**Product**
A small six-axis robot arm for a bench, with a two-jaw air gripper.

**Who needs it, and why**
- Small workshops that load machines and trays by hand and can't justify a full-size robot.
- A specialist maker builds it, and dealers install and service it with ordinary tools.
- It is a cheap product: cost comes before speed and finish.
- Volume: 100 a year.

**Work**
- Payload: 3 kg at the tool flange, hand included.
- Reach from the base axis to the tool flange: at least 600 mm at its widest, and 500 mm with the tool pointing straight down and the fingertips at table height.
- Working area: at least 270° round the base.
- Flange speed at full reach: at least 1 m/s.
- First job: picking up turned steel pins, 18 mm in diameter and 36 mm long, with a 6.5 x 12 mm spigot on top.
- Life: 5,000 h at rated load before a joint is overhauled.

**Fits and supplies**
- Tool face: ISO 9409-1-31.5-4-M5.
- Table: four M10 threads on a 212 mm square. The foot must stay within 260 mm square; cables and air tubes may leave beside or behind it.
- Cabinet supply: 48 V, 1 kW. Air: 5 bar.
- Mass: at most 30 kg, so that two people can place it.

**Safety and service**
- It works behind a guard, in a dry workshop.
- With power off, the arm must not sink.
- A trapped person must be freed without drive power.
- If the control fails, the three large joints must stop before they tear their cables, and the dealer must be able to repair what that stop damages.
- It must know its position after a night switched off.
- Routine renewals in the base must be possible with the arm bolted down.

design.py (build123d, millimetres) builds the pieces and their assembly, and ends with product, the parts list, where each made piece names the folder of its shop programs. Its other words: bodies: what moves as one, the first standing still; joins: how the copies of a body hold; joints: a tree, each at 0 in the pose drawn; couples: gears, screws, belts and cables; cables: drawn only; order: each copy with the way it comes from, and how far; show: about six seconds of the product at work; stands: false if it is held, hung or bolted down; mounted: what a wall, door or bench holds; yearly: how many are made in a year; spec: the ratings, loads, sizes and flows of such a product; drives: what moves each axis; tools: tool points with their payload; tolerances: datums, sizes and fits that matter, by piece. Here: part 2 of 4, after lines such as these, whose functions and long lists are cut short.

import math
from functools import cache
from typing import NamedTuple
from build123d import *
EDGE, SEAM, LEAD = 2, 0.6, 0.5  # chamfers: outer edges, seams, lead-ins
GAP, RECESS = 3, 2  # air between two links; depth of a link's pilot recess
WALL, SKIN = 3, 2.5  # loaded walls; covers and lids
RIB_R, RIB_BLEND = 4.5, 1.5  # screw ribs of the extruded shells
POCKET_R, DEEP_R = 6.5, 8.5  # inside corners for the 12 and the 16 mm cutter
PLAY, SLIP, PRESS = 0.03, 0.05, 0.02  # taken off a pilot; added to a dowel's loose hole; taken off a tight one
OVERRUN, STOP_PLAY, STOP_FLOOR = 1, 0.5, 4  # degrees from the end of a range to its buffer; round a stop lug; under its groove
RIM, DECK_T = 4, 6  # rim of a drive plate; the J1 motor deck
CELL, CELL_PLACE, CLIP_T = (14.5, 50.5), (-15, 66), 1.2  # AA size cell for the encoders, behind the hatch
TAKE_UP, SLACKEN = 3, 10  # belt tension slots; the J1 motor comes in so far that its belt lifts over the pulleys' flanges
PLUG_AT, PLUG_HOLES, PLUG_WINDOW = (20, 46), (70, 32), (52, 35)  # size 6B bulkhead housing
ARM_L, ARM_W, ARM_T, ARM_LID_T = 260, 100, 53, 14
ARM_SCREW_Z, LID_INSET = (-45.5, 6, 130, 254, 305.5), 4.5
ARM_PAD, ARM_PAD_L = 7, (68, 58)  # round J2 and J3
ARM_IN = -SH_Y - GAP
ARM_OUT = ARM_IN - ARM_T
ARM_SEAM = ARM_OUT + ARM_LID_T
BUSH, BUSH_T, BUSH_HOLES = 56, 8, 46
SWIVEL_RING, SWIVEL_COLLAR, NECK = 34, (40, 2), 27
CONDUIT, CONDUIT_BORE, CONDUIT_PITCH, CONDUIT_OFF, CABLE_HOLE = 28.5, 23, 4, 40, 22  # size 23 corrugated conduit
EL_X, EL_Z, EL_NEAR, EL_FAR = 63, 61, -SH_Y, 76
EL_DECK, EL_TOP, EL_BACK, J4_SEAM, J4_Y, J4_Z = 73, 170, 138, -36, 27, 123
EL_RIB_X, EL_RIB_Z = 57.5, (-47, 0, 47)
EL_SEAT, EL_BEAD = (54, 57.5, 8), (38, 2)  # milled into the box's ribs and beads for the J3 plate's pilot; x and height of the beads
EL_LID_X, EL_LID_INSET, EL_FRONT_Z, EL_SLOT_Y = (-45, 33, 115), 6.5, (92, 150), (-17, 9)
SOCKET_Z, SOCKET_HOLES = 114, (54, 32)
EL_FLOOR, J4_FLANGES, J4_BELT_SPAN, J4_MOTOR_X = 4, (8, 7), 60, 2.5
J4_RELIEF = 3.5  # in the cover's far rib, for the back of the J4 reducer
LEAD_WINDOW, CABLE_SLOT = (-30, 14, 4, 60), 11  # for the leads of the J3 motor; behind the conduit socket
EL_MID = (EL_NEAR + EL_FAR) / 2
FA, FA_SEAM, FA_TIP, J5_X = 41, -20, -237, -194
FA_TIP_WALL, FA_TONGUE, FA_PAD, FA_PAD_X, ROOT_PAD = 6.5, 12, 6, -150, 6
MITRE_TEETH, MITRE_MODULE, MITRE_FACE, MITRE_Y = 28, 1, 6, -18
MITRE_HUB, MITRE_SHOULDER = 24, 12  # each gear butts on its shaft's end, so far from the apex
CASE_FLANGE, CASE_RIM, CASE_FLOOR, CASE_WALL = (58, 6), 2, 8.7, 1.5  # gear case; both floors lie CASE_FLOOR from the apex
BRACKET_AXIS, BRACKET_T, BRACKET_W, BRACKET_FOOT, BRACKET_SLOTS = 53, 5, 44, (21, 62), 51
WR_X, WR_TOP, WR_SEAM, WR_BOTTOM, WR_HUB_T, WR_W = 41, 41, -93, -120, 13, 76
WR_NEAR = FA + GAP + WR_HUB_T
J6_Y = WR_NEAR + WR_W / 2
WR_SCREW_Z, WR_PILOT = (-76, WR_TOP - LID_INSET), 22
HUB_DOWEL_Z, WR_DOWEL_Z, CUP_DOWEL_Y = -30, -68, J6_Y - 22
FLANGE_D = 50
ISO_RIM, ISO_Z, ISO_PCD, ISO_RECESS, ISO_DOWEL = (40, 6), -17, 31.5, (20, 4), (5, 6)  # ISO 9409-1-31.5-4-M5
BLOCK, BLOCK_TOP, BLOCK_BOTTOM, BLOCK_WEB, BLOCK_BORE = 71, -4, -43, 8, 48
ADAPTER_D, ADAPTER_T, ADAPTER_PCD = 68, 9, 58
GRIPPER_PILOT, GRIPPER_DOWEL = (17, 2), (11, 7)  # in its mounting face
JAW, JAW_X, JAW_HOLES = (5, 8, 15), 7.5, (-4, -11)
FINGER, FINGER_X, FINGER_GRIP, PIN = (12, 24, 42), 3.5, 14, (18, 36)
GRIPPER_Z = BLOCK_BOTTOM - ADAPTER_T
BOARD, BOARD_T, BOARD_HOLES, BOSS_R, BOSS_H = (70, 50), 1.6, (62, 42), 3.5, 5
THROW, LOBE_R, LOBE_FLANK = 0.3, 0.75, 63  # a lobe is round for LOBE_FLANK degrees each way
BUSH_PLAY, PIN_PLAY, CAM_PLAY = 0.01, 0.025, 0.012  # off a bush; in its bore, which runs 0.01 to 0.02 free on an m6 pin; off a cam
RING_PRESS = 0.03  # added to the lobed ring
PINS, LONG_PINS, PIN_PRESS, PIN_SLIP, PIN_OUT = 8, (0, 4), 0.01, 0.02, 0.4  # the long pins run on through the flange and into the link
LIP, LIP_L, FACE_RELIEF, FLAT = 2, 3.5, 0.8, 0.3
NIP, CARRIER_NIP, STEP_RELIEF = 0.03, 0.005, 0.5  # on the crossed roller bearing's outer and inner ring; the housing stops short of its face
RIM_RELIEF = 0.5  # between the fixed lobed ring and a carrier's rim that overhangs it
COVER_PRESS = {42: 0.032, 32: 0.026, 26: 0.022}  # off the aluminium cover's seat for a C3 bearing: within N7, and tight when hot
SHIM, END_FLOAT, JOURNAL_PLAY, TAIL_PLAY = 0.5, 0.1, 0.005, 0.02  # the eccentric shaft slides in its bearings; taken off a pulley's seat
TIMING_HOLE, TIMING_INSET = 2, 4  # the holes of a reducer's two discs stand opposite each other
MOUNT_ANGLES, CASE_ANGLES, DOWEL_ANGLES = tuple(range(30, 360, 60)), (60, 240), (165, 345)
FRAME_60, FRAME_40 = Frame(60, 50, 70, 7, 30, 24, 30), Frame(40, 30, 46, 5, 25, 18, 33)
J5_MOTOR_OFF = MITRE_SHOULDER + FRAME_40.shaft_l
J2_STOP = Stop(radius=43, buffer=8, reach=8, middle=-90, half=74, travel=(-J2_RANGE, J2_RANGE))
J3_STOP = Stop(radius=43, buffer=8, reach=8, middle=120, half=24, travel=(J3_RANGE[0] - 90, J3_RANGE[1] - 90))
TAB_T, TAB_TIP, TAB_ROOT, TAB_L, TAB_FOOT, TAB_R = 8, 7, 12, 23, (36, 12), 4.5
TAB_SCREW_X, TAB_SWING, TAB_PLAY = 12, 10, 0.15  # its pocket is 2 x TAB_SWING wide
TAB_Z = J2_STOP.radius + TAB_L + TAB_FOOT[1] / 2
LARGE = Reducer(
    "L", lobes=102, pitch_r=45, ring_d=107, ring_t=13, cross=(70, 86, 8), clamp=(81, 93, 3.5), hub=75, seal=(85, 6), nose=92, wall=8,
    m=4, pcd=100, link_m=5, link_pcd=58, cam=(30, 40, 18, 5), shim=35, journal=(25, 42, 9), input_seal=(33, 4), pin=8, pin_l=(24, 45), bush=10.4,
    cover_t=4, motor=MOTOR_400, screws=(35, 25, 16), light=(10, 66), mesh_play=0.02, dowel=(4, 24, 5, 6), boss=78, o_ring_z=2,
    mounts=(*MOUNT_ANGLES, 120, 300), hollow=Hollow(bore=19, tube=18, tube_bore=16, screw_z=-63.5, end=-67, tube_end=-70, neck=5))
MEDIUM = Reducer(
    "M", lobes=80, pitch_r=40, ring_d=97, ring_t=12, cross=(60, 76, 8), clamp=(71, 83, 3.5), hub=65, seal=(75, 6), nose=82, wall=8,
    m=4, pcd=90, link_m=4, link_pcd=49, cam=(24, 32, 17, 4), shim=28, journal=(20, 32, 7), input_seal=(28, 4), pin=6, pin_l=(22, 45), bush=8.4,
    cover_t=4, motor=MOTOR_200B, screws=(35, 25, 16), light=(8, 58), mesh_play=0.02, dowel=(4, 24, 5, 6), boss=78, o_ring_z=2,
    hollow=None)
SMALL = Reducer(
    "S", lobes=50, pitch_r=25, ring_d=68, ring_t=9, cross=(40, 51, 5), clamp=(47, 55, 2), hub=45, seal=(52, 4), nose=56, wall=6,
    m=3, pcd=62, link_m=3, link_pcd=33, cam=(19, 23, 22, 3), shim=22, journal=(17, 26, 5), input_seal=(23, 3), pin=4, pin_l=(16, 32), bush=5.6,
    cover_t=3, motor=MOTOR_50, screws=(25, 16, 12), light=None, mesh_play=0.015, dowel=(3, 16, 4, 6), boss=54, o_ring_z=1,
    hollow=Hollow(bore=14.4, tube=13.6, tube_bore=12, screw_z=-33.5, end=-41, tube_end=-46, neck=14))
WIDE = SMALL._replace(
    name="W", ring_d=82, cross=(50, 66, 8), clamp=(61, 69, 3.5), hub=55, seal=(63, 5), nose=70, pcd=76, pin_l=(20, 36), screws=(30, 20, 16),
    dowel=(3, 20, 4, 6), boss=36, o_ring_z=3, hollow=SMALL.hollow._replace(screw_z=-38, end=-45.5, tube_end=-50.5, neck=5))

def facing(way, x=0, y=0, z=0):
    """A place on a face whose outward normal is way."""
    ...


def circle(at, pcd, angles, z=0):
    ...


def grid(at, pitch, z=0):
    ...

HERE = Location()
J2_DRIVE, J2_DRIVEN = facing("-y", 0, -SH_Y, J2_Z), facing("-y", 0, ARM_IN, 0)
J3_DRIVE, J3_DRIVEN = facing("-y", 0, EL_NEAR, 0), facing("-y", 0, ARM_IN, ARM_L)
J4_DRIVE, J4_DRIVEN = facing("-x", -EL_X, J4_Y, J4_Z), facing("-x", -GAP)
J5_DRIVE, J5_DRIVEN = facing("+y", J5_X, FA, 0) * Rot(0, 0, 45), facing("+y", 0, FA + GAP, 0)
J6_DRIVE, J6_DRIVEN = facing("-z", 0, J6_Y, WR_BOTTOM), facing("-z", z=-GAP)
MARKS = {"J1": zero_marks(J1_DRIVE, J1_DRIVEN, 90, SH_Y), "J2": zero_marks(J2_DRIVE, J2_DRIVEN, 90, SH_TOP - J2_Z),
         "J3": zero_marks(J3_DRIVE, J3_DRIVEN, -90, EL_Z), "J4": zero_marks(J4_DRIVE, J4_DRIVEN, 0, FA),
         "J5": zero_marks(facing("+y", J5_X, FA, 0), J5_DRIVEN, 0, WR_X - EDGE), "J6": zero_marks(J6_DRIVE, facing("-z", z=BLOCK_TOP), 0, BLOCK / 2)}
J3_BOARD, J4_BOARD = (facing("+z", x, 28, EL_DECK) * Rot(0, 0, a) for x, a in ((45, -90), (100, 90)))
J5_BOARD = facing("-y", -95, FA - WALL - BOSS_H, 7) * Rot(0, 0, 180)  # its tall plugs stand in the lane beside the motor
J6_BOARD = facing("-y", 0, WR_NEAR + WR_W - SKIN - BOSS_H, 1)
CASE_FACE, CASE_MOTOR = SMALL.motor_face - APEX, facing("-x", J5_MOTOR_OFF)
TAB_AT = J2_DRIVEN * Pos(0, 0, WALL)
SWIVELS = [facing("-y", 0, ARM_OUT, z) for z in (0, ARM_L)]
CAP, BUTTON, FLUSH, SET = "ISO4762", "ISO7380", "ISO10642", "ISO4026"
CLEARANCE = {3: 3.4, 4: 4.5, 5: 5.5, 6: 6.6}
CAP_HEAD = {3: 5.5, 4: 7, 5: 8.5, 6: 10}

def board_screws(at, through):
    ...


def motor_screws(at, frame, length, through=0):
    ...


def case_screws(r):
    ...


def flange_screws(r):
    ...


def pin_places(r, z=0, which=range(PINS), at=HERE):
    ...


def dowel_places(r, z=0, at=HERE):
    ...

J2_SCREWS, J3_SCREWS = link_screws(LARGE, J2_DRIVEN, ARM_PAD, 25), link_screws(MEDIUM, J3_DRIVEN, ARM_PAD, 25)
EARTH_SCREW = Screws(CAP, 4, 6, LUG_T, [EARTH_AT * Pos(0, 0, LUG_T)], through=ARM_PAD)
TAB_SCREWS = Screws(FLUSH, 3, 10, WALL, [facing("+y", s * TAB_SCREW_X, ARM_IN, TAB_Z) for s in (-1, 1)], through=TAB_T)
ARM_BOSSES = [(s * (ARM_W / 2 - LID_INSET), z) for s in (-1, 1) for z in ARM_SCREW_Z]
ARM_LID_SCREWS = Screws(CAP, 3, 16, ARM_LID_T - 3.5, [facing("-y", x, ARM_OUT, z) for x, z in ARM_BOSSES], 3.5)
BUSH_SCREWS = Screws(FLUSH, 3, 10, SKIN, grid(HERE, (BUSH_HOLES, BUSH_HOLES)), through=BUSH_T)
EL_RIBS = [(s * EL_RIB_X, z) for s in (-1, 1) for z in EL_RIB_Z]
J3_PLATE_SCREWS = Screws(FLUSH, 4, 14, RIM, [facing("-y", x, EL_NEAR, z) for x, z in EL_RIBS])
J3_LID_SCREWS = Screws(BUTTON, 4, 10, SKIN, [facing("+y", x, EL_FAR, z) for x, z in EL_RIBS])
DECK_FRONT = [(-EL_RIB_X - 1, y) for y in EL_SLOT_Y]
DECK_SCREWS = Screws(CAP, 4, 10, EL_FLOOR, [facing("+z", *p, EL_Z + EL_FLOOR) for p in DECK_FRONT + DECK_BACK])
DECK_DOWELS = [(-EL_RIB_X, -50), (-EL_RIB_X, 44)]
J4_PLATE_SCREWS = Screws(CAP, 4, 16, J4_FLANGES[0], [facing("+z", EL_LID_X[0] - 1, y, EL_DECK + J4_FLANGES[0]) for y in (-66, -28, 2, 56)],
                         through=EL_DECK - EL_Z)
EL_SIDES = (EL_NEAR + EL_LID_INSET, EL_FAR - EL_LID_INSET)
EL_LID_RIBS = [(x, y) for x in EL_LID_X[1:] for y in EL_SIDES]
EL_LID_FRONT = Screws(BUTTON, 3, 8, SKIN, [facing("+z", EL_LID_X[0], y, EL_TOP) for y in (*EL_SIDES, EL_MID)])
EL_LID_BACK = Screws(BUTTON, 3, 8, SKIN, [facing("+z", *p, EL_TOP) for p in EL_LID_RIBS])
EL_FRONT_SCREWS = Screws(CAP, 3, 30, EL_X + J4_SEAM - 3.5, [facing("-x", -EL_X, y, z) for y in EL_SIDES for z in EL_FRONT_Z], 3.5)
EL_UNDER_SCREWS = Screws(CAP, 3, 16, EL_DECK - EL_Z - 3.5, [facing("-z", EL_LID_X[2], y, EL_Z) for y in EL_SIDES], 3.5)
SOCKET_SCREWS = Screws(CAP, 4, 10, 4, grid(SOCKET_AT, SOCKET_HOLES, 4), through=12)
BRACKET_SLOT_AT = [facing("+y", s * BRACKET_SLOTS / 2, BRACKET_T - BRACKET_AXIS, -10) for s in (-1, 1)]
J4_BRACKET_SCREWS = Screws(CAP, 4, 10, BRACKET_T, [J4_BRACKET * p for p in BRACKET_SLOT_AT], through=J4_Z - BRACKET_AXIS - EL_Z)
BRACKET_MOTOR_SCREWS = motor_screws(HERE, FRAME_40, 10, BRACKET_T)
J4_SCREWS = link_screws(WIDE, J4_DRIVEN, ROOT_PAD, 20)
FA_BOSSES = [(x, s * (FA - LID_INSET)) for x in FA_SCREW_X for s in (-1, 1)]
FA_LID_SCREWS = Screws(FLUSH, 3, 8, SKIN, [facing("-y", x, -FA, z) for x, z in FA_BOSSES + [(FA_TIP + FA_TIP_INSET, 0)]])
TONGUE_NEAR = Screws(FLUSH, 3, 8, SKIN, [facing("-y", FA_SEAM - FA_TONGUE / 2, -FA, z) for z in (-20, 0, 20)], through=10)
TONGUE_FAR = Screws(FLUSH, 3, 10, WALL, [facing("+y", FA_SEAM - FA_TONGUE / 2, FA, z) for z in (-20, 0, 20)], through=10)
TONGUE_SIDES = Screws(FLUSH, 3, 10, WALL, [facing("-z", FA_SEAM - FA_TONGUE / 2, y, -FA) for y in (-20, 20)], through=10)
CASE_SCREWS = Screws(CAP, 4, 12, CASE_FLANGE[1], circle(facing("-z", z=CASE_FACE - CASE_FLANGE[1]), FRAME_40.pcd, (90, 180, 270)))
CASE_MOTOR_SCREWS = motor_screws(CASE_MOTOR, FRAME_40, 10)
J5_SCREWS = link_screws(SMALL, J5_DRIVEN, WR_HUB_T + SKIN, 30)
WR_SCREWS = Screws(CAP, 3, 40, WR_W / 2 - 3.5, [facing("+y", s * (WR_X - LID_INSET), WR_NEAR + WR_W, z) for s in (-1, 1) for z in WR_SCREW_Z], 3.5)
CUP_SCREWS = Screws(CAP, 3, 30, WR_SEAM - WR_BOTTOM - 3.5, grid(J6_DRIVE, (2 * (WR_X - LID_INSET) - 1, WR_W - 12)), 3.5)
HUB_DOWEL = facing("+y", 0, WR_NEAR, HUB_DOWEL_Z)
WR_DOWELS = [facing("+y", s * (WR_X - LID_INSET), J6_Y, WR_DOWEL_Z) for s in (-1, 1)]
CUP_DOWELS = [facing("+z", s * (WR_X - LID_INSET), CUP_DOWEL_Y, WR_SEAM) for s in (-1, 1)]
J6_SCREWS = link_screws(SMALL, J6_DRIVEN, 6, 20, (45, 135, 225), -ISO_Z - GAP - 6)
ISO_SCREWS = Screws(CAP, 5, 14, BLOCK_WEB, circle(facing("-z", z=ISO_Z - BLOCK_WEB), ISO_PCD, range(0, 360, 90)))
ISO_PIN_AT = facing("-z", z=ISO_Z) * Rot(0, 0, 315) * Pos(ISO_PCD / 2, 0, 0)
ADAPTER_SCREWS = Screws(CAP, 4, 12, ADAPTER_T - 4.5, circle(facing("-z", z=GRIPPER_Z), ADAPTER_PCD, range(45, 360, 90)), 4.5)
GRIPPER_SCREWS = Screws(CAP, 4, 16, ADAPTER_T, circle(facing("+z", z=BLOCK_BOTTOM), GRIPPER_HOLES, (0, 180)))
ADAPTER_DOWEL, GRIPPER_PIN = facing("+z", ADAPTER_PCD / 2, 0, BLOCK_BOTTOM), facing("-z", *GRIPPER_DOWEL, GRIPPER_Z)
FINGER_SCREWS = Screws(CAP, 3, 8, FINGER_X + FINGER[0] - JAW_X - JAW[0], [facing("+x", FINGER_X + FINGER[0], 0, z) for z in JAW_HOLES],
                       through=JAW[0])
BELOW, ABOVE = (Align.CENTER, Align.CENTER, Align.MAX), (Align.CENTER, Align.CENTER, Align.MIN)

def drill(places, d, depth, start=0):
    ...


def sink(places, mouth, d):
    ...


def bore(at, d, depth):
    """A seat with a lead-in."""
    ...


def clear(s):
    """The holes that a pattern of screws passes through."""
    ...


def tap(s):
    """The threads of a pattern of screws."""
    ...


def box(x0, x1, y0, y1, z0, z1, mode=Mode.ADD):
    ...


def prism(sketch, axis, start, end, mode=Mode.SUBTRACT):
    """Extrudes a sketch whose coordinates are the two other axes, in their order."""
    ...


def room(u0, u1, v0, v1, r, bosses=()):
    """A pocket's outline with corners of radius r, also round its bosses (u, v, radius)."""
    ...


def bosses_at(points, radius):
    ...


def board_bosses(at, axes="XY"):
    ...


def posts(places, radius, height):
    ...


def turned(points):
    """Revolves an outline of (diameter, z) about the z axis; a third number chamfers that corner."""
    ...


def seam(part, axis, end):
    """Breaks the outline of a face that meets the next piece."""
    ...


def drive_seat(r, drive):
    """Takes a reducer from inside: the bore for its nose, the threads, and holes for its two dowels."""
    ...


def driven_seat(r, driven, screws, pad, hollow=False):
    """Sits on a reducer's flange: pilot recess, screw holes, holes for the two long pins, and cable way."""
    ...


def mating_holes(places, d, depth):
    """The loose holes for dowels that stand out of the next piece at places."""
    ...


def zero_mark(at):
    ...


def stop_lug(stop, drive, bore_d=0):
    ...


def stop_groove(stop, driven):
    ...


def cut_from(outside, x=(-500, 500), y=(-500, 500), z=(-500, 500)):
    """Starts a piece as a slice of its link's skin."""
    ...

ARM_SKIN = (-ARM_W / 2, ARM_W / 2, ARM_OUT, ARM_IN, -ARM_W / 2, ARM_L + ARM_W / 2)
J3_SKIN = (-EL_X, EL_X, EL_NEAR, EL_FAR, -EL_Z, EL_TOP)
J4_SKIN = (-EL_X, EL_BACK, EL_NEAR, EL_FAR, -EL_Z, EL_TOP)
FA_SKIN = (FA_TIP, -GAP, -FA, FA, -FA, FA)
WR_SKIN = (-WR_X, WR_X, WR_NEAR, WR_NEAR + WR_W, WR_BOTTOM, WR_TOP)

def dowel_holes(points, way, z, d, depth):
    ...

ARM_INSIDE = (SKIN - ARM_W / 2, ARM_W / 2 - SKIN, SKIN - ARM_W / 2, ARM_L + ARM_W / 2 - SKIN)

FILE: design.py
def make_upper_arm():
    bosses = bosses_at(ARM_BOSSES, RIB_R)
    block = bosses_at([(k * TAB_SCREW_X, TAB_Z) for k in (-1, 0, 1)], 11) + [(0, J2_STOP.radius + TAB_L / 2, TAB_SWING + 6)]
    foot_x, foot_z = (size / 2 + TAB_PLAY for size in TAB_FOOT)
    with BuildPart() as arm:
        cut_from(ARM_SKIN, y=(ARM_SEAM, ARM_IN))
        seam(arm, Axis.Y, 0)
        prism(room(*ARM_INSIDE, POCKET_R, bosses), "y", ARM_SEAM, ARM_IN - J2_STOP.pad)
        prism(room(*ARM_INSIDE[:2], 0, ARM_L, POCKET_R, bosses + block + [(0, z, J2_STOP.rib[1]) for z in (0, ARM_L)]), "y", ARM_SEAM,
              ARM_IN - ARM_PAD)
        prism(room(*ARM_INSIDE[:2], ARM_PAD_L[0], ARM_L - ARM_PAD_L[1], POCKET_R, bosses + block), "y", ARM_SEAM, ARM_IN - WALL)
        driven_seat(LARGE, J2_DRIVEN, J2_SCREWS, ARM_PAD)
        driven_seat(MEDIUM, J3_DRIVEN, J3_SCREWS, ARM_PAD)
        for stop, driven in ((J2_STOP, J2_DRIVEN), (J3_STOP, J3_DRIVEN)):
            drill([driven * Pos(0, 0, stop.pad)], 2 * stop.rib[0], stop.pad - ARM_PAD)
        stop_groove(J3_STOP, J3_DRIVEN)
        with BuildSketch(J2_DRIVEN):
            Circle(J2_STOP.radius + J2_STOP.buffer / 2)
            Circle(J2_STOP.radius - J2_STOP.buffer / 2, mode=Mode.SUBTRACT)
        extrude(amount=J2_STOP.depth, mode=Mode.SUBTRACT)
        prism(room(-TAB_SWING, TAB_SWING, J2_STOP.radius - TAB_TIP / 2 - 1, TAB_Z, TAB_R), "y", ARM_SEAM, ARM_IN - WALL)
        prism(room(-foot_x, foot_x, TAB_Z - foot_z, TAB_Z + foot_z, TAB_R), "y", ARM_SEAM, ARM_IN - WALL)
        clear(TAB_SCREWS)
        tap(EARTH_SCREW)
        tap(ARM_LID_SCREWS)
        zero_mark(MARKS["J2"][1])
        zero_mark(MARKS["J3"][1])
    return arm.part


def make_stop_tab():
    """Its origin is on J2. Its foot lies in a pocket inside the upper arm, and its tip in the lug's groove."""
    tip, root = J2_STOP.radius, J2_STOP.radius + TAB_L
    flank = Vector(TAB_TIP / 2, 0).rotate(Axis.Z, -math.degrees(math.atan2((TAB_ROOT - TAB_TIP) / 2, TAB_L)))
    with BuildPart() as tab:
        with BuildSketch() as outline:
            with Locations((0, TAB_Z)):
                RectangleRounded(*TAB_FOOT, TAB_R)
            with Locations((0, tip)):
                Circle(TAB_TIP / 2)
            Polygon((flank.X, tip + flank.Y), (TAB_ROOT / 2, root), (-TAB_ROOT / 2, root), (-flank.X, tip + flank.Y), align=None)
            fillet(outline.vertices().filter_by(lambda v: math.hypot(abs(v.X) - TAB_ROOT / 2, v.Y - root) < 0.01), 2)
        extrude(amount=TAB_T)
        tap(TAB_SCREWS._replace(places=[TAB_AT.inverse() * p for p in TAB_SCREWS.places]))
    return tab.part


def make_upper_arm_lid():
    with BuildPart() as lid:
        cut_from(ARM_SKIN, y=(ARM_OUT, ARM_SEAM))
        prism(room(*ARM_INSIDE, POCKET_R, bosses_at(ARM_BOSSES, RIB_R)), "y", ARM_OUT + SKIN, ARM_SEAM)
        clear(ARM_LID_SCREWS)
        for at in SWIVELS:
            drill([at], SWIVEL_RING + 0.6, SKIN)
            clear(BUSH_SCREWS._replace(places=[at * p for p in BUSH_SCREWS.places]))
    return lid.part


def make_swivel_bush():
    with BuildPart() as bush:
        with BuildSketch(Plane.XY.offset(-SKIN)):
            RectangleRounded(BUSH, BUSH, 5)
        extrude(amount=-BUSH_T)
        drill([HERE], SWIVEL_RING + 0.2, SKIN + BUSH_T)
        bore(Pos(0, 0, -SKIN), SWIVEL_COLLAR[0] + 0.6, SWIVEL_COLLAR[1] + 0.3)
        tap(BUSH_SCREWS)
    return bush.part


# ---------------------------------------------------------------- elbow

EL_INSIDE = (SKIN - EL_X, EL_X - SKIN, SKIN - EL_Z, EL_Z - SKIN)


def elbow_seat(play=0):
    x, z, r = (size - play for size in EL_SEAT)
    return room(-x, x, -z, z, r)


def make_j3_box():
    ribs = bosses_at(EL_RIBS, RIB_R) + [(s * EL_RIB_X, EL_Z - z, 5) for s in (-1, 1) for z in (4, 9)]
    ribs += bosses_at([(s * EL_BEAD[0], z) for s in (-1, 1) for z in EL_INSIDE[2:]], EL_BEAD[1])
    with BuildPart() as tube:
        cut_from(J3_SKIN, y=(EL_NEAR + RIM, EL_FAR - SKIN), z=(-EL_Z, EL_Z))
        prism(room(*EL_INSIDE, RIB_BLEND, ribs), "y", EL_NEAR, EL_FAR)
        prism(elbow_seat(), "y", EL_NEAR, EL_NEAR + MEDIUM.wall + LEAD)
        prism(room(*LEAD_WINDOW, POCKET_R), "z", EL_Z - SKIN, EL_Z)
        tap(J3_PLATE_SCREWS)
        tap(J3_LID_SCREWS)
        tap(DECK_SCREWS)
        dowel_holes(DECK_DOWELS, "+z", EL_Z, 4 + SLIP, 6)
    return tube.part


def make_j3_plate():
    with BuildPart() as plate:
        cut_from(J3_SKIN, y=(EL_NEAR, EL_NEAR + RIM), z=(-EL_Z, EL_Z))
        prism(elbow_seat(SLIP), "y", EL_NEAR + RIM, EL_NEAR + MEDIUM.wall, Mode.ADD)
        drive_seat(MEDIUM, J3_DRIVE)
        stop_lug(J3_STOP, J3_DRIVE, MEDIUM.nose)
        clear(J3_PLATE_SCREWS)
        zero_mark(MARKS["J3"][0])
    return plate.part


def make_j3_lid():
    with BuildPart() as lid:
        cut_from(J3_SKIN, y=(EL_FAR - SKIN, EL_FAR), z=(-EL_Z, EL_Z))
        clear(J3_LID_SCREWS)
    return lid.part


def make_elbow_deck():
    floor, pad = EL_Z + EL_FLOOR, J4_Z - BRACKET_AXIS
    inside = (J4_SEAM, EL_BACK - WALL, EL_NEAR + WALL, EL_FAR - WALL)
    bosses = bosses_at([(EL_LID_X[2], y) for y in EL_SIDES], 5) + board_bosses(J3_BOARD) + board_bosses(J4_BOARD)
    pad_r = BRACKET_FOOT[0] / 2
    pads = bosses_at([(J4_MOTOR_X - BRACKET_T + pad_r, J4_Y - J4_BELT_SPAN + s * BRACKET_SLOTS / 2) for s in (-1, 1)], pad_r)
    with BuildPart() as deck:
        cut_from(J4_SKIN, z=(EL_Z, EL_DECK))
        seam(deck, Axis.Z, 0)
        seam(deck, Axis.Z, -1)
        prism(room(*inside, 4.5, bosses), "z", pad, EL_DECK)
        prism(room(*inside, 4.5, bosses + pads), "z", floor, pad)
        prism(room(EL_X + POCKET_R, *inside[1:], 4.5, bosses), "z", EL_Z + SKIN, floor)
        prism(room(*LEAD_WINDOW, POCKET_R), "z", EL_Z, floor)
        for x, y in DECK_FRONT:
            prism(room(x - 12, x + 4, y - 4, y + 4, 3.5), "z", floor, EL_DECK)
        clear(DECK_SCREWS)
        clear(EL_UNDER_SCREWS)
        dowel_holes(DECK_DOWELS, "+z", EL_DECK, 4 - PRESS, EL_DECK - EL_Z)
        tap(J4_PLATE_SCREWS)
        tap(J4_BRACKET_SCREWS)
        for at in (J3_BOARD, J4_BOARD):
            tap(board_screws(at, EL_DECK - EL_Z))
    return deck.part


def make_j4_plate():
    top = EL_TOP - SKIN
    bosses = [(y, z, RIB_R) for y in EL_SIDES for z in EL_FRONT_Z] + [(y, top - z, RIB_R) for y in (*EL_SIDES, EL_MID) for z in (4, 8)]
    with BuildPart() as plate:
        cut_from(J4_SKIN, x=(-EL_X, J4_SEAM), z=(EL_DECK, top))
        seam(plate, Axis.X, -1)
        prism(room(EL_NEAR + WALL, EL_FAR - WALL, EL_DECK + J4_FLANGES[0], top - WALL, 4.5, bosses), "x", WIDE.wall - EL_X, J4_SEAM)
        drill([facing("+x", J4_SEAM, J4_Y, J4_Z)], WIDE.ring_d + 2 * LIP, EL_X + J4_SEAM - WIDE.wall)
        drive_seat(WIDE, J4_DRIVE)
        clear(J4_PLATE_SCREWS)
        drill([facing("+z", p.position.X, p.position.Y, top) for p in J4_PLATE_SCREWS.places], 8, J4_FLANGES[1])
        dowel_holes(DECK_DOWELS, "-z", EL_DECK, 4 + SLIP, 5)
        clear(EL_FRONT_SCREWS)
        tap(EL_LID_FRONT)
        zero_mark(MARKS["J4"][0])
    return plate.part


def make_elbow_cover():
    ribs = bosses_at(EL_LID_RIBS, RIB_R) + [(J4_SEAM + x, y, RIB_R) for x in (0, 5, 10) for y in EL_SIDES]
    with BuildPart() as cover:
        cut_from(J4_SKIN, x=(J4_SEAM, EL_BACK), z=(EL_DECK, EL_TOP - SKIN))
        prism(room(J4_SEAM - 20, EL_BACK - SKIN, EL_NEAR + SKIN, EL_FAR - SKIN, RIB_BLEND,
                   ribs + [(SOCKET_HOLES[0] / 2, EL_SIDES[0] - 2, RIB_R + 1)]), "z", EL_DECK, EL_TOP)
        drill([facing("-x", J4_SEAM, J4_Y, J4_Z)], WIDE.ring_d + 2 * LIP, J4_RELIEF)
        tap(EL_FRONT_SCREWS)
        tap(EL_UNDER_SCREWS)
        tap(EL_LID_BACK)
        prism(room(-CABLE_HOLE / 2, CABLE_HOLE / 2, SOCKET_Z - CABLE_SLOT / 2, SOCKET_Z + CABLE_SLOT / 2, 4.5), "y", EL_NEAR, EL_NEAR + SKIN)
        tap(SOCKET_SCREWS)
    return cover.part


def make_elbow_lid():
    with BuildPart() as lid:
        cut_from(J4_SKIN, z=(EL_TOP - SKIN, EL_TOP))
        clear(EL_LID_FRONT)
        clear(EL_LID_BACK)
    return lid.part


def make_motor_bracket():
    """Its origin is the middle of the motor's face; it stands on y = -BRACKET_AXIS."""
    foot_l, foot_w = BRACKET_FOOT
    steps = [(foot_w / 2, -BRACKET_AXIS), (foot_w / 2, BRACKET_T - BRACKET_AXIS), (BRACKET_W / 2, BRACKET_T - BRACKET_AXIS),
             (BRACKET_W / 2, FRAME_40.side / 2)]
    with BuildPart() as bracket:
        with BuildSketch() as upright:
            Polygon(*[(s * x, y) for s in (1, -1) for x, y in steps[::s]], align=None)
            fillet(upright.vertices().filter_by(lambda v: (abs(v.X), v.Y) == steps[2]), 6.5)
        extrude(amount=BRACKET_T)
        box(-foot_w / 2, foot_w / 2, -BRACKET_AXIS, BRACKET_T - BRACKET_AXIS, BRACKET_T - foot_l, BRACKET_T)
        with BuildSketch(*BRACKET_SLOT_AT):
            SlotCenterToCenter(TAKE_UP, CLEARANCE[4])
        extrude(amount=-BRACKET_T, mode=Mode.SUBTRACT)
        bore(facing("+z", z=BRACKET_T), FRAME_40.pilot, BRACKET_T)
        tap(BRACKET_MOTOR_SCREWS)
    return bracket.part


# ---------------------------------------------------------------- forearm


def make_forearm_root():
    inner = FA - WALL - SLIP
    with BuildPart() as root:
        cut_from(FA_SKIN, x=(FA_SEAM, -GAP))
        seam(root, Axis.X, 0)
        prism(room(SKIN - FA, inner, -inner, inner, 2), "x", FA_SEAM - FA_TONGUE, FA_SEAM, Mode.ADD)
        prism(room(-30, 30, -30, 30, POCKET_R), "x", FA_SEAM - FA_TONGUE, -GAP - ROOT_PAD)
        driven_seat(WIDE, J4_DRIVEN, J4_SCREWS, ROOT_PAD, hollow=True)
        for screws in (TONGUE_NEAR, TONGUE_FAR, TONGUE_SIDES):
            tap(screws)
        zero_mark(MARKS["J4"][1])
    return root.part

def make_forearm():
    bosses, beside_wall = bosses_at(FA_BOSSES, 4), board_bosses(J5_BOARD, "XZ")[::2]
    inside = (FA_TIP + FA_TIP_WALL, FA_SEAM + 30, WALL - FA, FA - WALL)
    with BuildPart() as channel:
        cut_from(FA_SKIN, x=(FA_TIP, FA_SEAM), y=(SKIN - FA, FA))
        prism(room(*inside, DEEP_R, bosses), "y", -FA, J5_BOARD.position.Y)
        prism(room(*inside, DEEP_R, bosses + beside_wall), "y", -FA, FA - FA_PAD)
        prism(room(FA_PAD_X, *inside[1:], DEEP_R, bosses + beside_wall), "y", -FA, FA - WALL)
        posts(grid(J5_BOARD, BOARD_HOLES)[1::2], BOSS_R, BOSS_H)
        drill([facing("-y", J5_X, -FA, 0)], SMALL.ring_d + 2 * LIP, 2 * FA - SMALL.wall)
        drive_seat(SMALL, J5_DRIVE)
        tap(FA_LID_SCREWS)
        tap(board_screws(J5_BOARD, WALL + BOSS_H))
        clear(TONGUE_FAR)
        clear(TONGUE_SIDES)
        zero_mark(MARKS["J5"][0])
    return channel.part


def make_gear_case():
    """Its origin is the mitre gears' apex, with the reducer on +z and the motor on +x. Both are piloted in it, and it is packed with grease."""
    (flange_d, flange_t), half, bore_d = CASE_FLANGE, FRAME_40.side / 2, FRAME_40.pilot
    notch, hood_r, top = CASE_FLOOR - CASE_WALL, bore_d / 2 + 2, CASE_FACE + CASE_RIM
    tangent = Vector(hood_r, 0).rotate(Axis.Z, math.degrees(math.atan2(half, notch) + math.acos(hood_r / math.hypot(notch, half))))
    with BuildPart() as case:
        with BuildSketch(Plane.XY.offset(CASE_FACE - flange_t)) as flange:
            Circle(flange_d / 2)
            Rectangle(J5_MOTOR_OFF, 2 * half, align=(Align.MIN, Align.CENTER))
            fillet(flange.vertices().filter_by(lambda v: 0 < v.X < J5_MOTOR_OFF - 1 and abs(v.Y) > 1), POCKET_R)
        extrude(amount=flange_t + CASE_RIM)
        with BuildSketch(Plane.XY.offset(notch)):
            Circle(hood_r)
            Polygon((notch, -half), (notch, half), (tangent.X, tangent.Y), (tangent.X, -tangent.Y), align=None)
        extrude(amount=CASE_FACE - notch)
        box(notch, J5_MOTOR_OFF, -half, half, -half, CASE_FACE)
        bore(Pos(0, 0, top), SMALL.boss, CASE_RIM)
        drill([Pos(0, 0, top)], bore_d, top - CASE_FLOOR)
        drill([Pos(0, 0, top)], SMALL.hollow.tube + 0.2, top - notch)
        bore(CASE_MOTOR * Rot(180, 0, 0), bore_d, J5_MOTOR_OFF - CASE_FLOOR)
        clear(CASE_SCREWS)
        tap(CASE_MOTOR_SCREWS)
    return case.part


def make_forearm_lid():
    with BuildPart() as lid:
        cut_from(FA_SKIN, x=(FA_TIP, FA_SEAM), y=(-FA, SKIN - FA))
        clear(FA_LID_SCREWS)
        clear(TONGUE_NEAR)
    return lid.part


# ---------------------------------------------------------------- wrist

WR_INSIDE = (SKIN - WR_X, WR_X - SKIN, WR_SEAM - 30, WR_TOP - SKIN)
WR_BOSSES = [(s * (WR_X - LID_INSET), z, RIB_R) for s in (-1, 1) for z in (*WR_SCREW_Z, WR_DOWEL_Z, WR_SEAM + 9, WR_SEAM + 1)]


def make_wrist_hub():
    half = WR_X - EDGE
    with BuildPart() as hub:
        cut_from((-half, half, FA + GAP, WR_NEAR + 10, -half, half), y=(0, WR_NEAR))
        prism(room(WALL - half, half - WALL, WALL - half, half - WALL, 4.5, [(0, 0, SMALL.hub / 2 + RECESS), (0, HUB_DOWEL_Z, 5)]), "y",
              FA + GAP + WALL, WR_NEAR)
        posts([facing("+y", 0, WR_NEAR + SKIN, 0)], WR_PILOT / 2 - PLAY, SKIN)
        driven_seat(SMALL, J5_DRIVEN, J5_SCREWS, WR_HUB_T + SKIN, hollow=True)
        drill([HUB_DOWEL], 4 - PRESS, 7)
        zero_mark(MARKS["J5"][1])
    return hub.part


def make_wrist_near_half():
    with BuildPart() as half:
        cut_from(WR_SKIN, y=(WR_NEAR, J6_Y), z=(WR_SEAM, WR_TOP))
        seam(half, Axis.Y, -1)
        prism(room(*WR_INSIDE, POCKET_R, WR_BOSSES), "y", WR_NEAR + SKIN, J6_Y)
        bore(facing("-y", 0, WR_NEAR, 0), WR_PILOT, SKIN)
        clear(J5_SCREWS)
        tap(WR_SCREWS)
        tap(CUP_SCREWS)
        mating_holes([HUB_DOWEL], 4, SKIN)
        drill(WR_DOWELS, 3 - PRESS, 7)
        mating_holes(CUP_DOWELS, 3, 5.5)
    return half.part


def make_wrist_far_half():
    far = WR_NEAR + WR_W
    with BuildPart() as half:
        cut_from(WR_SKIN, y=(J6_Y, far), z=(WR_SEAM, WR_TOP))
        prism(room(*WR_INSIDE, POCKET_R, WR_BOSSES), "y", J6_Y, J6_BOARD.position.Y)
        prism(room(*WR_INSIDE, POCKET_R, WR_BOSSES + board_bosses(J6_BOARD, "XZ")), "y", J6_Y, far - SKIN)
        clear(WR_SCREWS)
        mating_holes(WR_DOWELS, 3, 5.5)
        tap(CUP_SCREWS)
        tap(board_screws(J6_BOARD, SKIN + BOSS_H))
    return half.part


def make_wrist_cup():
    with BuildPart() as cup:
        cut_from(WR_SKIN, z=(WR_BOTTOM, WR_SEAM))
        seam(cup, Axis.Z, -1)
        drill([facing("+z", 0, J6_Y, WR_SEAM)], SMALL.ring_d + 2 * LIP, WR_SEAM - WR_BOTTOM - SMALL.wall)
        drive_seat(SMALL, J6_DRIVE)
        clear(CUP_SCREWS)
        drill(CUP_DOWELS, 3 - PRESS, 7)
        zero_mark(MARKS["J6"][0])
    return cup.part


# ---------------------------------------------------------------- tool


def make_tool_flange():
    (recess, deep), (rim, high) = ISO_RECESS, ISO_RIM
    with BuildPart() as flange:
        turned([(0, -GAP - RECESS), (SMALL.hub, -GAP - RECESS), (SMALL.hub, -GAP, LEAD), (FLANGE_D, -GAP, LEAD), (FLANGE_D, ISO_Z + high, LEAD),
                (rim, ISO_Z + high), (rim, ISO_Z, 0.3), (recess, ISO_Z, LEAD), (recess, ISO_Z + deep), (0, ISO_Z + deep)])
        drill([facing("+z", z=-GAP)], 16, -ISO_Z)
        clear(J6_SCREWS)
        drill([p * Rot(180, 0, 0) for p in pin_places(SMALL, RECESS, LONG_PINS, J6_DRIVEN)], SMALL.pin + PIN_SLIP, 6)
        tap(ISO_SCREWS)
        drill([ISO_PIN_AT], ISO_DOWEL[0] - PRESS, ISO_DOWEL[1] + 1)
    return flange.part


def make_tool_block():
    half = BLOCK / 2
    with BuildPart() as block:
        cut_from((-half, half, -half, half, BLOCK_BOTTOM, BLOCK_TOP))
        prism(room(WALL - half, half - WALL, WALL - half, half - WALL, POCKET_R), "z", ISO_Z, BLOCK_TOP)
        posts([facing("+z", z=ISO_Z + 3)], (ISO_RECESS[0] - PLAY) / 2, 3)
        bore(facing("-z", z=BLOCK_BOTTOM), BLOCK_BORE, ISO_Z - BLOCK_WEB - BLOCK_BOTTOM)
        clear(ISO_SCREWS)
        drill([ISO_PIN_AT * Rot(180, 0, 0)], ISO_DOWEL[0] + SLIP, BLOCK_WEB)
        tap(ADAPTER_SCREWS)
        mating_holes([ADAPTER_DOWEL], 4, 5.5)
        zero_mark(MARKS["J6"][1])
    return block.part


def make_gripper_adapter():
    pilot, spigot, tip = BLOCK_BORE - 2 * PLAY, GRIPPER_PILOT[0] - PLAY, GRIPPER_Z - GRIPPER_PILOT[1] + 0.5
    with BuildPart() as adapter:
        turned([(0, tip), (spigot, tip, 0.3), (spigot, GRIPPER_Z), (ADAPTER_D, GRIPPER_Z, 1), (ADAPTER_D, BLOCK_BOTTOM, LEAD), (pilot, BLOCK_BOTTOM),
                (pilot, BLOCK_BOTTOM + 2, LEAD), (0, BLOCK_BOTTOM + 2)])
        drill([ADAPTER_DOWEL], 4 - PRESS, 7)
        drill([GRIPPER_PIN], 3 - PRESS, 7)
        clear(ADAPTER_SCREWS)
        clear(GRIPPER_SCREWS._replace(places=[p * Pos(0, 0, 2) for p in GRIPPER_SCREWS.places], sunk=2))
    return adapter.part


def make_finger():
    """Its origin is on the gripper's axis, at the root of the jaws."""
    thick, wide, long = FINGER
    with BuildPart() as finger:
        box(FINGER_X, FINGER_X + thick, -wide / 2, wide / 2, -long, -0.3)
        chamfer(finger.edges().filter_by(Axis.X).group_by(Axis.Z)[0], 4)
        prism(room(-JAW[1] / 2 - SLIP, JAW[1] / 2 + SLIP, -JAW[2] - 4, 10, 3.5), "x", FINGER_X, JAW_X + JAW[0])
        drill([facing("-z", z=-long)], PIN[0], FINGER_GRIP)
        clear(FINGER_SCREWS)
    return finger.part


# ---------------------------------------------------------------- reducer


def disc_point(r, turn, outward=0):
    """A point of the disc's outline, or of a line that lies outward of it; the root is at turn = 0."""
    slow, fast = complex(math.cos(turn), math.sin(turn)), complex(math.cos(r.lobes * turn), math.sin(r.lobes * turn))
    pitch_r = r.pitch_r - r.mesh_play
    normal = pitch_r * slow - THROW * r.lobes * fast
    point = pitch_r * slow - THROW * fast - normal / abs(normal) * (LOBE_R - outward)
    return point.real, point.imag


def ring_root(r):
    """The root between two lobes of the ring: its centre and its radius. A lobe stands on +x."""
    half, flank = math.pi / r.lobes, math.radians(LOBE_FLANK)
    apart = r.pitch_r * math.sin(half) / math.sin(flank)
    return Vector(r.pitch_r * math.cos(half) - apart * math.cos(flank), 0).rotate(Axis.Z, math.degrees(half)), apart - LOBE_R


def carrier_holes(r, z=0):
    return circle(HERE, r.link_pcd, range(0, 360, 360 // PINS), z)


def lip_d(r):
    return r.ring_d + 2 * LIP - 1


def o_ring(r):
    """Bore, cord and z of the O-ring on the housing's nose."""
    cord = 1.5 if r.wall > 6 else 1
    return r.nose - 2 * cord + 0.5, cord, r.o_ring_z


def make_housing(r):
    seal_d, seal_w = r.seal
    groove, cord, z = o_ring(r)
    nose, lip, step = r.nose - PLAY, r.ring_front - LIP_L, STEP_RELIEF - r.cross[2]
    with BuildPart() as housing:
        turned([(lip_d(r), lip, 0.3), (lip_d(r), 0, LEAD), (nose, 0), (nose, z - 0.7 * cord), (groove, z - 0.7 * cord), (groove, z + 0.7 * cord),
                (nose, z + 0.7 * cord), (nose, r.wall, LEAD), (seal_d, r.wall, LEAD), (seal_d, r.wall - seal_w), (r.clamp[0], r.wall - seal_w),
                (r.clamp[0], 0), (r.cross[1], 0), (r.cross[1], step, 0.3), (r.clamp[1], step), (r.clamp[1], r.ring_front),
                (r.ring_d, r.ring_front), (r.ring_d, lip, LEAD)])
        drill(circle(HERE, r.pcd, r.mounts), CLEARANCE[r.m], -r.ring_front)
        drill(dowel_places(r), r.dowel[0] - PRESS, -r.ring_front)
        tap(case_screws(r))
    return housing.part


def make_clamp_ring(r):
    """It bears on the bearing's outer ring alone. Each is ground to its measured bearing, to stand NIP proud under the lobed ring."""
    with BuildPart() as ring:
        with BuildSketch():
            Circle(r.clamp[1] / 2 - 0.15)
            Circle(r.clamp[0] / 2, mode=Mode.SUBTRACT)
        extrude(amount=r.clamp[2] + NIP)
    return ring.part


def make_lobed_ring(r):
    """Its origin is its middle. Each half meshes with one disc, and each mouth leads a disc in."""
    lobe, (root, root_r) = Vector(r.pitch_r, 0), ring_root(r)
    flank = lobe + (root - lobe).normalized() * LOBE_R
    before = Vector(flank.X, -flank.Y)
    outside, z = r.ring_d + RING_PRESS, r.ring_t / 2
    with BuildPart() as ring:
        turned([(r.pitch_r, -z), (outside, -z, LEAD), (outside, z, LEAD), (r.pitch_r, z)])
        with BuildSketch():
            with BuildLine():
                for k in range(r.lobes):
                    at = lambda p, step=0: p.rotate(Axis.Z, (k + step) * 360 / r.lobes)
                    ThreePointArc(at(before), at(lobe - Vector(LOBE_R, 0)), at(flank))
                    ThreePointArc(at(flank), at(root + root.normalized() * root_r), at(before, 1))
            make_face()
        extrude(amount=z, both=True, mode=Mode.SUBTRACT)
        sink([facing("+z", z=z), facing("-z", z=-z)], 2 * (r.pitch_r - LOBE_R + LEAD), 2 * (r.pitch_r - 2 * LOBE_R))
        drill(circle(HERE, r.pcd, (*r.mounts, *CASE_ANGLES), z), CLEARANCE[r.m], r.ring_t)
        drill(dowel_places(r, z), r.dowel[0] + SLIP, r.ring_t)
    return ring.part


def timing_hole(r):
    return Pos(r.pitch_r - TIMING_INSET, 0, r.disc_t / 2)


def make_disc(r):
    """Its bore is the outer race of the cam's rollers."""
    pitch = 2 * math.pi / (r.lobes - 1)
    with BuildPart() as disc:
        with BuildSketch():
            with BuildLine():
                for k in range(r.lobes - 1):
                    Spline(*[disc_point(r, (k + (1 - math.cos(i * math.pi / 16)) / 2) * pitch) for i in range(17)])
            make_face()
        extrude(amount=r.disc_t / 2, both=True)
        drill([facing("+z", z=r.disc_t / 2)], r.cam[1], r.disc_t)
        sink([facing("+z", z=r.disc_t / 2), facing("-z", z=-r.disc_t / 2)], r.cam[1] + 0.6, r.cam[1])
        drill(pin_places(r, r.disc_t / 2), r.bush + 2 * THROW, r.disc_t)
        drill([timing_hole(r)], TIMING_HOLE, r.disc_t)
        if r.light:
            drill(circle(HERE, r.light[1], range(0, 360, 360 // PINS), r.disc_t / 2), r.light[0], r.disc_t)
    return disc.part


def make_carrier(r):
    """Its face is ground to the measured bearing: the flange nips the inner ring and then lies flat on it, so that no screw can dish it."""
    seat, back, journal = r.cross[0], r.ring_front, r.journal_seat
    rim, face = r.hub - 1, r.inside_lobes
    rear = [(rim, back + RIM_RELIEF, 0.3), (face, back + RIM_RELIEF), (face, back)] if rim > face else [(rim, back, 0.3)]
    with BuildPart() as carrier:
        turned([(journal, -CARRIER_NIP, 0.3), (seat, -CARRIER_NIP, LEAD), (seat, -r.cross[2]), (rim, -r.cross[2]), *rear, (journal, back, 0.3)])
        drill(pin_places(r), r.pin - PIN_PRESS, -back)
        drill(carrier_holes(r), r.link_m, -back)
    return carrier.part


def tube_collar(r):
    return r.hollow.tube + 3, 1.5


def make_output_flange(r):
    spigot, hub = r.middle + r.shoulder + r.journal[2], r.hub - PLAY
    pilot, inner = round(r.journal_seat - PLAY, 2), r.input_seal[0]
    hole, (collar, deep) = (r.hollow.tube, tube_collar(r)) if r.hollow else (16, (19, 1.5))
    with BuildPart() as flange:
        turned([(inner, spigot), (pilot, spigot, 0.3), (pilot, 0), (hub, 0), (hub, r.top, LEAD), (collar, r.top), (collar, r.top - deep),
                (hole, r.top - deep), (hole, 0.5), (inner, 0.5)])
        drill(carrier_holes(r, r.top), CLEARANCE[r.link_m], r.top)
        clear(flange_screws(r))
        drill(pin_places(r, r.top, LONG_PINS), r.pin + PIN_SLIP, r.top)
    return flange.part


def make_input_cover(r):
    frame, face, journal = r.motor.frame, r.ring_front - r.ring_t, r.journal[1] - COVER_PRESS[r.journal[1]]
    boss, relief, seat = r.boss - PLAY, r.link_pcd + r.bush + 2, r.middle - r.shoulder - r.journal[2]
    with BuildPart() as cover:
        turned([(lip_d(r), face + LIP_L, 0.3), (r.ring_d, face + LIP_L, LEAD), (r.ring_d, face), (relief, face), (relief, face - FACE_RELIEF),
                (journal, face - FACE_RELIEF, 0.3), (journal, seat), (r.input_seal[0], seat), (r.input_seal[0], r.motor_face + 3.5, 0.3),
                (frame.pilot, r.motor_face + 3.5), (frame.pilot, r.motor_face, LEAD), (boss, r.motor_face, LEAD), (boss, face - r.cover_t),
                (lip_d(r), face - r.cover_t, LEAD)])
        drill(circle(HERE, r.pcd, (*r.mounts, *CASE_ANGLES), face), CLEARANCE[r.m], r.cover_t)
        if r.boss > frame.pcd:
            tap(inline_screws(r))
    return cover.part


def inline_screws(r):
    return motor_screws(Pos(0, 0, r.motor_face), r.motor.frame, 12 if r is SMALL else 16)


def inner_ring_d(size):
    return round(size[0] + 0.32 * (size[1] - size[0]), 1)


def shaft_ends(r, hollow):
    return (r.hollow.end if hollow else r.motor_face + 3.5), r.middle + r.shoulder + r.journal[2]


def keyway_depth(motor):
    """From the axis to the floor of the hub's keyway, to DIN 6885."""
    return motor.shaft / 2 + {3: 1.4, 4: 1.8, 5: 2.3}[motor.key]


def make_eccentric_shaft(r, hollow):
    """Keyed for a motor's shaft, or hollow, with a tail for a pulley or gear. Its cams are the inner races of the rollers."""
    back, front = shaft_ends(r, hollow)
    d, inside = r.journal[0] - JOURNAL_PLAY, r.hollow.bore if hollow else r.motor.shaft
    tail, root = r.journal[0] - TAIL_PLAY, shaft_ends(r, False)[0]
    rear = [(tail, back, 0.3), (tail, root), (d, root)] if hollow else [(d, back, 0.3)]
    with BuildPart() as shaft:
        for side in (-1, 1):
            with Locations((side * THROW, 0, r.middle + side * r.cam_w / 2)):
                Cylinder((r.cam[0] - CAM_PLAY) / 2, r.cam_w)
        drill([facing("+z", z=front)], inside, front - back)
        turned([(inside, back, 0.3), *rear, (d, front, 0.3), (inside, front, 0.3)])
        if hollow:
            box(r.journal[0] / 2 - FLAT, d, -d, d, r.hollow.screw_z - 2.5, r.hollow.screw_z + 2.5, Mode.SUBTRACT)
        else:
            box(0, keyway_depth(r.motor), -r.motor.key / 2, r.motor.key / 2, back, front, Mode.SUBTRACT)
    return shaft.part


def make_pin_bush(r):
    """A roller: it turns freely on its pin, and passes the disc's force to it radially."""
    with BuildPart() as bush:
        turned([(r.pin + PIN_PLAY, 0), (r.bush - BUSH_PLAY, 0, 0.4), (r.bush - BUSH_PLAY, r.ring_t, 0.4), (r.pin + PIN_PLAY, r.ring_t)])
    return bush.part


def make_cable_tube(r):
    """Keeps the cables off the fast shaft; its neck lines the hole in the link, which holds its collar down."""
    outside, inside, end = r.hollow.tube, r.hollow.tube_bore, r.hollow.tube_end
    collar, deep = tube_collar(r)
    with BuildPart() as tube:
        turned([(inside, end, 0.3), (outside - 0.1, end), (outside - 0.1, r.top - deep), (collar - 0.2, r.top - deep), (collar - 0.2, r.top),
                (outside - 0.1, r.top), (outside - 0.1, r.top + r.hollow.neck, 0.3), (inside, r.top + r.hollow.neck, 0.3)])
    return tube.part


def make_drive_board():
    with BuildPart() as board:
        with BuildSketch():
            RectangleRounded(*BOARD, 2)
            with GridLocations(*BOARD_HOLES, 2, 2):
                Circle(1.6, mode=Mode.SUBTRACT)
        extrude(amount=BOARD_T)
    return board.part


# ---------------------------------------------------------------- bought pieces


def hexagon(across, z0, z1, mode=Mode.ADD):
    with BuildSketch() as flats:
        RegularPolygon(across / 2, 6, major_radius=False)
    prism(flats.sketch, "z", z0, z1, mode)


def make_screw(kind, m, length):
    tip = [(0, -length), (m, -length, 0.12 * m)]
    with BuildPart() as screw:
        if kind == CAP:
            turned(tip + [(m, 0), (CAP_HEAD[m], 0), (CAP_HEAD[m], m, 0.1 * m), (0, m)])
            hexagon(0.8 * m, 0.45 * m, m, Mode.SUBTRACT)
        elif kind == BUTTON:
            turned(tip + [(m, 0), (1.9 * m, 0), (1.9 * m, 0.08 * m), (1.6 * m, 0.3 * m), (0.9 * m, 0.55 * m), (0, 0.55 * m)])
            hexagon(0.63 * m, 0.15 * m, m, Mode.SUBTRACT)
        elif kind == FLUSH:
            turned(tip + [(m, -0.62 * m), (2.24 * m, 0), (0, 0)])
            hexagon(0.63 * m, -0.44 * m, 0, Mode.SUBTRACT)
        else:
            turned(tip + [(m, 0), (0, 0)])
            hexagon(0.5 * m, -0.45 * length, 0, Mode.SUBTRACT)
    return screw.part


def screw_heads(places, m):
    """The cap screws of a bought unit."""
    with Locations(places):
        Cylinder(CAP_HEAD[m] / 2 - 0.1, 0.9 * m, align=ABOVE)
    with BuildSketch(*[p * Pos(0, 0, 0.4 * m) for p in places]) as sockets:
        RegularPolygon(0.4 * m, 6, major_radius=False)
    extrude(sockets.sketch, amount=m, dir=places[0].z_axis.direction, mode=Mode.SUBTRACT)


def make_nut(m, across, high):
    with BuildPart() as nut:
        hexagon(across, 0, high)
        drill([Pos(0, 0, high)], m, high)
    return nut.part


def make_dowel(d, length):
    with BuildPart() as dowel:
        turned([(0, 0), (d, 0, 0.1 * d), (d, length, 0.1 * d), (0, length)])
    return dowel.part


def make_ball_ring(size, outer):
    """The balls and the sunk seals are part of the outer ring."""
    d, outside, wide = size
    seal, land, ball = inner_ring_d(size) + 0.4, outside + d - inner_ring_d(size), 0.3 * (outside - d)
    with BuildPart() as ring:
        if outer:
            turned([(seal, 0.3), (land, 0.3), (land, 0), (outside, 0, 0.3), (outside, wide, 0.3), (land, wide), (land, wide - 0.3),
                    (seal, wide - 0.3)])
        else:
            turned([(d, 0, 0.3), (inner_ring_d(size), 0), (inner_ring_d(size), wide), (d, wide, 0.3)])
        with Locations((0, 0, wide / 2)):
            Torus((d + outside) / 4, ball / 2 + (0 if outer else 0.1), mode=Mode.ADD if outer else Mode.SUBTRACT)
    return ring.part


def make_roller_cage(r):
    inside, outside, count, long = r.cam
    mean, roller = (inside + outside) / 4, (outside - inside) / 2
    with BuildPart() as cage:
        with BuildSketch():
            Circle(mean + 0.3 * roller)
            Circle(mean - 0.3 * roller, mode=Mode.SUBTRACT)
        extrude(amount=r.disc_t / 2, both=True)
        with PolarLocations(mean, count):
            Cylinder(roller / 2, long)
    return cage.part


def make_shim(r):
    with BuildPart() as shim:
        with BuildSketch():
            Circle(r.shim / 2)
            Circle(r.journal[0] / 2 + SLIP, mode=Mode.SUBTRACT)
        extrude(amount=SHIM / 2, both=True)
    return shim.part


def make_buffer(stop):
    with BuildPart() as buffer:
        Cylinder(stop.buffer / 2, stop.pad - STOP_PLAY, align=BELOW)
    return buffer.part


def make_cell():
    """It lies along x, in its clip on z = 0."""
    d, long = CELL
    with BuildPart() as cell:
        with Locations(facing("+x", z=CLIP_T + d / 2)):
            Cylinder(d / 2, long)
        fillet(cell.edges().filter_by(GeomType.CIRCLE), 1)
    return cell.part


def make_cell_clip():
    d = CELL[0]
    with BuildPart() as clip:
        Box(20, 20, CLIP_T, align=ABOVE)
        with BuildSketch(Plane.YZ):
            with Locations((0, CLIP_T + d / 2)):
                Circle(d / 2 + CLIP_T)
                Circle(d / 2, mode=Mode.SUBTRACT)
                Rectangle(d - 1.2, d, align=(Align.CENTER, Align.MIN), mode=Mode.SUBTRACT)
            Rectangle(d / 2, CLIP_T + 0.4, align=(Align.CENTER, Align.MIN))
        extrude(amount=8, both=True)
        with Locations(facing("+x", z=CLIP_T + d / 2)):
            Cylinder(d / 2, 20, mode=Mode.SUBTRACT)
    return clip.part


def make_roller_ring(r, outer):
    """A ring of the crossed roller bearing; the rollers are part of the outer one."""
    d, outside, wide = r.cross
    mean, vee = (d + outside) / 2, wide / 4
    with BuildPart() as ring:
        if outer:
            turned([(mean + 0.1, 0), (outside, 0, 0.3), (outside, -wide, 0.3), (mean + 0.1, -wide), (mean + 0.1, -wide / 2 - vee),
                    (mean + 0.1 - 2 * vee, -wide / 2), (mean + 0.1, -wide / 2 + vee)])
        else:
            turned([(mean - 0.1, 0), (d, 0, 0.3), (d, -wide, 0.3), (mean - 0.1, -wide), (mean - 0.1, -wide / 2 - vee),
                    (mean - 0.1 - 2 * vee, -wide / 2), (mean - 0.1, -wide / 2 + vee)])
    return ring.part


def make_lip_seal(d, outside, wide):
    with BuildPart() as seal:
        turned([(outside, 0), (outside, wide), (d + 1, wide), (d + 1, wide / 2), (d, wide / 4), (d + 1, 0), (d + 2.4, 0), (d + 2.4, wide - 1),
                (outside - 1.6, wide - 1), (outside - 1.6, 0)])
    return seal.part


def make_o_ring(d, cord):
    with BuildPart() as ring:
        Torus((d + cord) / 2, cord / 2)
    return ring.part


def motor_section(frame):
    """The motor's body, with its corners cut away for the screws."""
    notch = frame.pcd / 2 / math.sqrt(2) - 4.2
    with BuildSketch() as section:
        Rectangle(frame.side, 2 * notch)
        Rectangle(2 * notch, frame.side)
        Circle(frame.pcd / 2 - 4.2)
        fillet(section.vertices().filter_by(lambda v: max(abs(v.X), abs(v.Y)) > frame.side / 2 - 0.01), 1.5)
    return section.sketch


def motor_sockets(motor):
    """The middles of the power and the encoder socket; both stand on the +y side."""
    y = motor.frame.side / 2 + 4
    return Vector(0, y, 9 - motor.stator_l), Vector(0, y, motor.frame.encoder_l / 2 - motor.length)


def make_motor_stator(motor):
    f = motor.frame
    with BuildPart() as case:
        with BuildSketch():
            RectangleRounded(f.side, f.side, f.side / 12)
        extrude(amount=-f.flange)
        prism(motor_section(f), "z", -motor.stator_l, -f.flange, Mode.ADD)
        Cylinder(f.pilot / 2 - PLAY, 3, align=ABOVE)
        with Locations(motor_sockets(motor)[0]):
            Box(16, 8, 14)
        drill(circle(HERE, f.pcd, range(45, 360, 90)), CLEARANCE[4], f.flange)
        drill([Pos(0, 0, 3)], motor.shaft + 0.1, motor.stator_l + 3)
        drill([HERE], f.side / 2 + 1, motor.stator_l - f.flange - 8, f.flange + 2)
    return case.part


def make_motor_rotor(motor):
    f, d = motor.frame, motor.shaft
    with BuildPart() as rotor:
        turned([(0, f.shaft_l), (d, f.shaft_l, LEAD), (d, -f.flange - 3), (f.side / 2, -f.flange - 3), (f.side / 2, 7 - motor.stator_l),
                (d, 7 - motor.stator_l), (d, 8 - motor.length), (0, 8 - motor.length)])
        with BuildSketch(Plane.YZ):
            with Locations((0, f.shaft_l - 8)):
                SlotOverall(14, motor.key - PLAY, rotation=90)
        extrude(amount=keyway_depth(motor) - 0.2)
    return rotor.part


def make_motor_brake(motor):
    with BuildPart() as brake:
        prism(motor_section(motor.frame), "z", -motor.stator_l - motor.frame.brake_l, -motor.stator_l, Mode.ADD)
        chamfer(brake.faces().sort_by(Axis.Z)[-1].edges(), LEAD)
        drill([HERE], motor.shaft + 0.1, motor.length)
    return brake.part


def make_motor_encoder(motor):
    f = motor.frame
    front = f.encoder_l - motor.length
    with BuildPart() as encoder:
        turned([(0, -motor.length), (f.pcd - 10, -motor.length, 2), (f.pcd - 10, front), (motor.shaft + 0.1, front),
                (motor.shaft + 0.1, 7 - motor.length), (0, 7 - motor.length)])
        with Locations(motor_sockets(motor)[1] - Vector(0, 3, 0)):
            Box(12, 14, 12)
    return encoder.part


def shaft_bore(motor, d, z0, z1):
    drill([facing("+z", z=z1)], d, z1 - z0)
    if motor:
        box(0, keyway_depth(motor), -motor.key / 2, motor.key / 2, z0, z1, Mode.SUBTRACT)


def set_screw_hole(d, motor):
    """Over the key of a motor's shaft, or over the flat of a hollow shaft: where the screw's tip bears."""
    return keyway_depth(motor) - 0.2 if motor else d / 2 - FLAT


def make_pulley(belt, d, motor=None):
    """z = 0 is its set screw; hub first, then flange, teeth and flange along +z."""
    hub, hub_l = belt.hub
    teeth = hub_l / 2 + 1
    with BuildPart() as pulley:
        with BuildSketch(Plane.XY.offset(teeth)):
            Circle(belt.rim)
            with PolarLocations(belt.rim - 0.3 * belt.groove, belt.teeth):
                Circle(belt.groove, mode=Mode.SUBTRACT)
        extrude(amount=belt.width + 1)
        Cylinder(hub / 2, hub_l)
        with Locations((0, 0, teeth - 0.5), (0, 0, teeth + belt.width + 1.5)):
            Cylinder(belt.rim + 2, 1)
        shaft_bore(motor, d, -hub_l / 2, teeth + belt.width + 2)
        drill([facing("+x", hub / 2)], belt.screw, hub / 2)
    return pulley.part


def make_belt(belt, phase):
    """Round pulleys at the origin and at x = span, whose grooves stand at phase."""
    tooth = belt.rim - 0.2 * belt.groove
    angles = [(phase + k * 360 / belt.teeth + 90) % 360 - 90 for k in range(belt.teeth)]
    wrapped = [Vector(tooth, 0).rotate(Axis.Z, a) + Vector(belt.span * (a < 90), 0) for a in angles]
    lag = phase % (360 / belt.teeth) / 360 * belt.teeth
    runs = [(x, s * tooth) for s in (-1, 1) for k in range(-1, round(belt.span / belt.pitch) + 1)
            if 0.9 * belt.pitch < (x := (k - s * lag + belt.teeth / 4 % 1) * belt.pitch) < belt.span - 0.9 * belt.pitch]
    with BuildPart() as loop:
        with BuildSketch():
            with Locations((belt.span / 2, 0)):
                SlotCenterToCenter(belt.span, 2 * (belt.rim + belt.back))
                SlotCenterToCenter(belt.span, 2 * belt.rim, mode=Mode.SUBTRACT)
            with Locations(*[(p.X, p.Y) for p in wrapped], *runs):
                Circle(0.8 * belt.groove)
        extrude(amount=belt.width)
    return loop.part


MITRE_R = MITRE_TEETH * MITRE_MODULE / 2


def make_mitre_gear(d, hub_back, motor=None):
    """Its origin is the apex of the pitch cone; hub toward +z, a tooth on +x."""
    cone, m = MITRE_R * math.sqrt(2), MITRE_MODULE
    toe = 1 - MITRE_FACE / cone
    root = (MITRE_R - 1.25 * m / math.sqrt(2), MITRE_R + 1.25 * m / math.sqrt(2))
    flank = [(-1.6, 1.02), (-0.6, 0.9), (0, 0.7), (0.5, 0.5), (0.95, 0.27)]
    sections = []
    for k in (1, toe):
        with BuildSketch(Plane((MITRE_R * k, 0, MITRE_R * k), x_dir=(1, 0, -1), z_dir=(1, 0, 1))) as section:
            Polygon(*[(h * m * k, -w * m * k) for h, w in flank], *[(h * m * k, w * m * k) for h, w in flank[::-1]], align=None)
        sections.append(section.sketch)
    tooth = loft(sections)
    with BuildPart() as gear:
        turned([(0, root[1] * toe), (2 * root[0] * toe, root[1] * toe), (2 * root[0], root[1]), (MITRE_HUB, root[1] + root[0] - MITRE_HUB / 2),
                (MITRE_HUB, hub_back, 0.3), (0, hub_back)])
        with PolarLocations(0, MITRE_TEETH):
            add(tooth)
        drill([facing("+z", z=hub_back)], d, hub_back - MITRE_SHOULDER)
        shaft_bore(motor, d / 2 if motor else SMALL.hollow.bore, 0, hub_back)
        drill([facing("+x", MITRE_HUB / 2, 0, hub_back - 3)], 3, MITRE_HUB / 2)
    return gear.part


def make_plug_housing():
    with BuildPart() as housing:
        with BuildSketch():
            RectangleRounded(80, 43, 4)
        extrude(amount=5)
        with BuildSketch():
            RectangleRounded(60, 43, 5)
        extrude(amount=24)
        with BuildSketch():
            RectangleRounded(44, 27, 2)
        extrude(amount=-10)
        with Locations((0, 0, 24)):
            Box(48, 31, 8, align=BELOW, mode=Mode.SUBTRACT)
        drill(grid(HERE, PLUG_HOLES, 5), CLEARANCE[4], 5)
    return housing.part
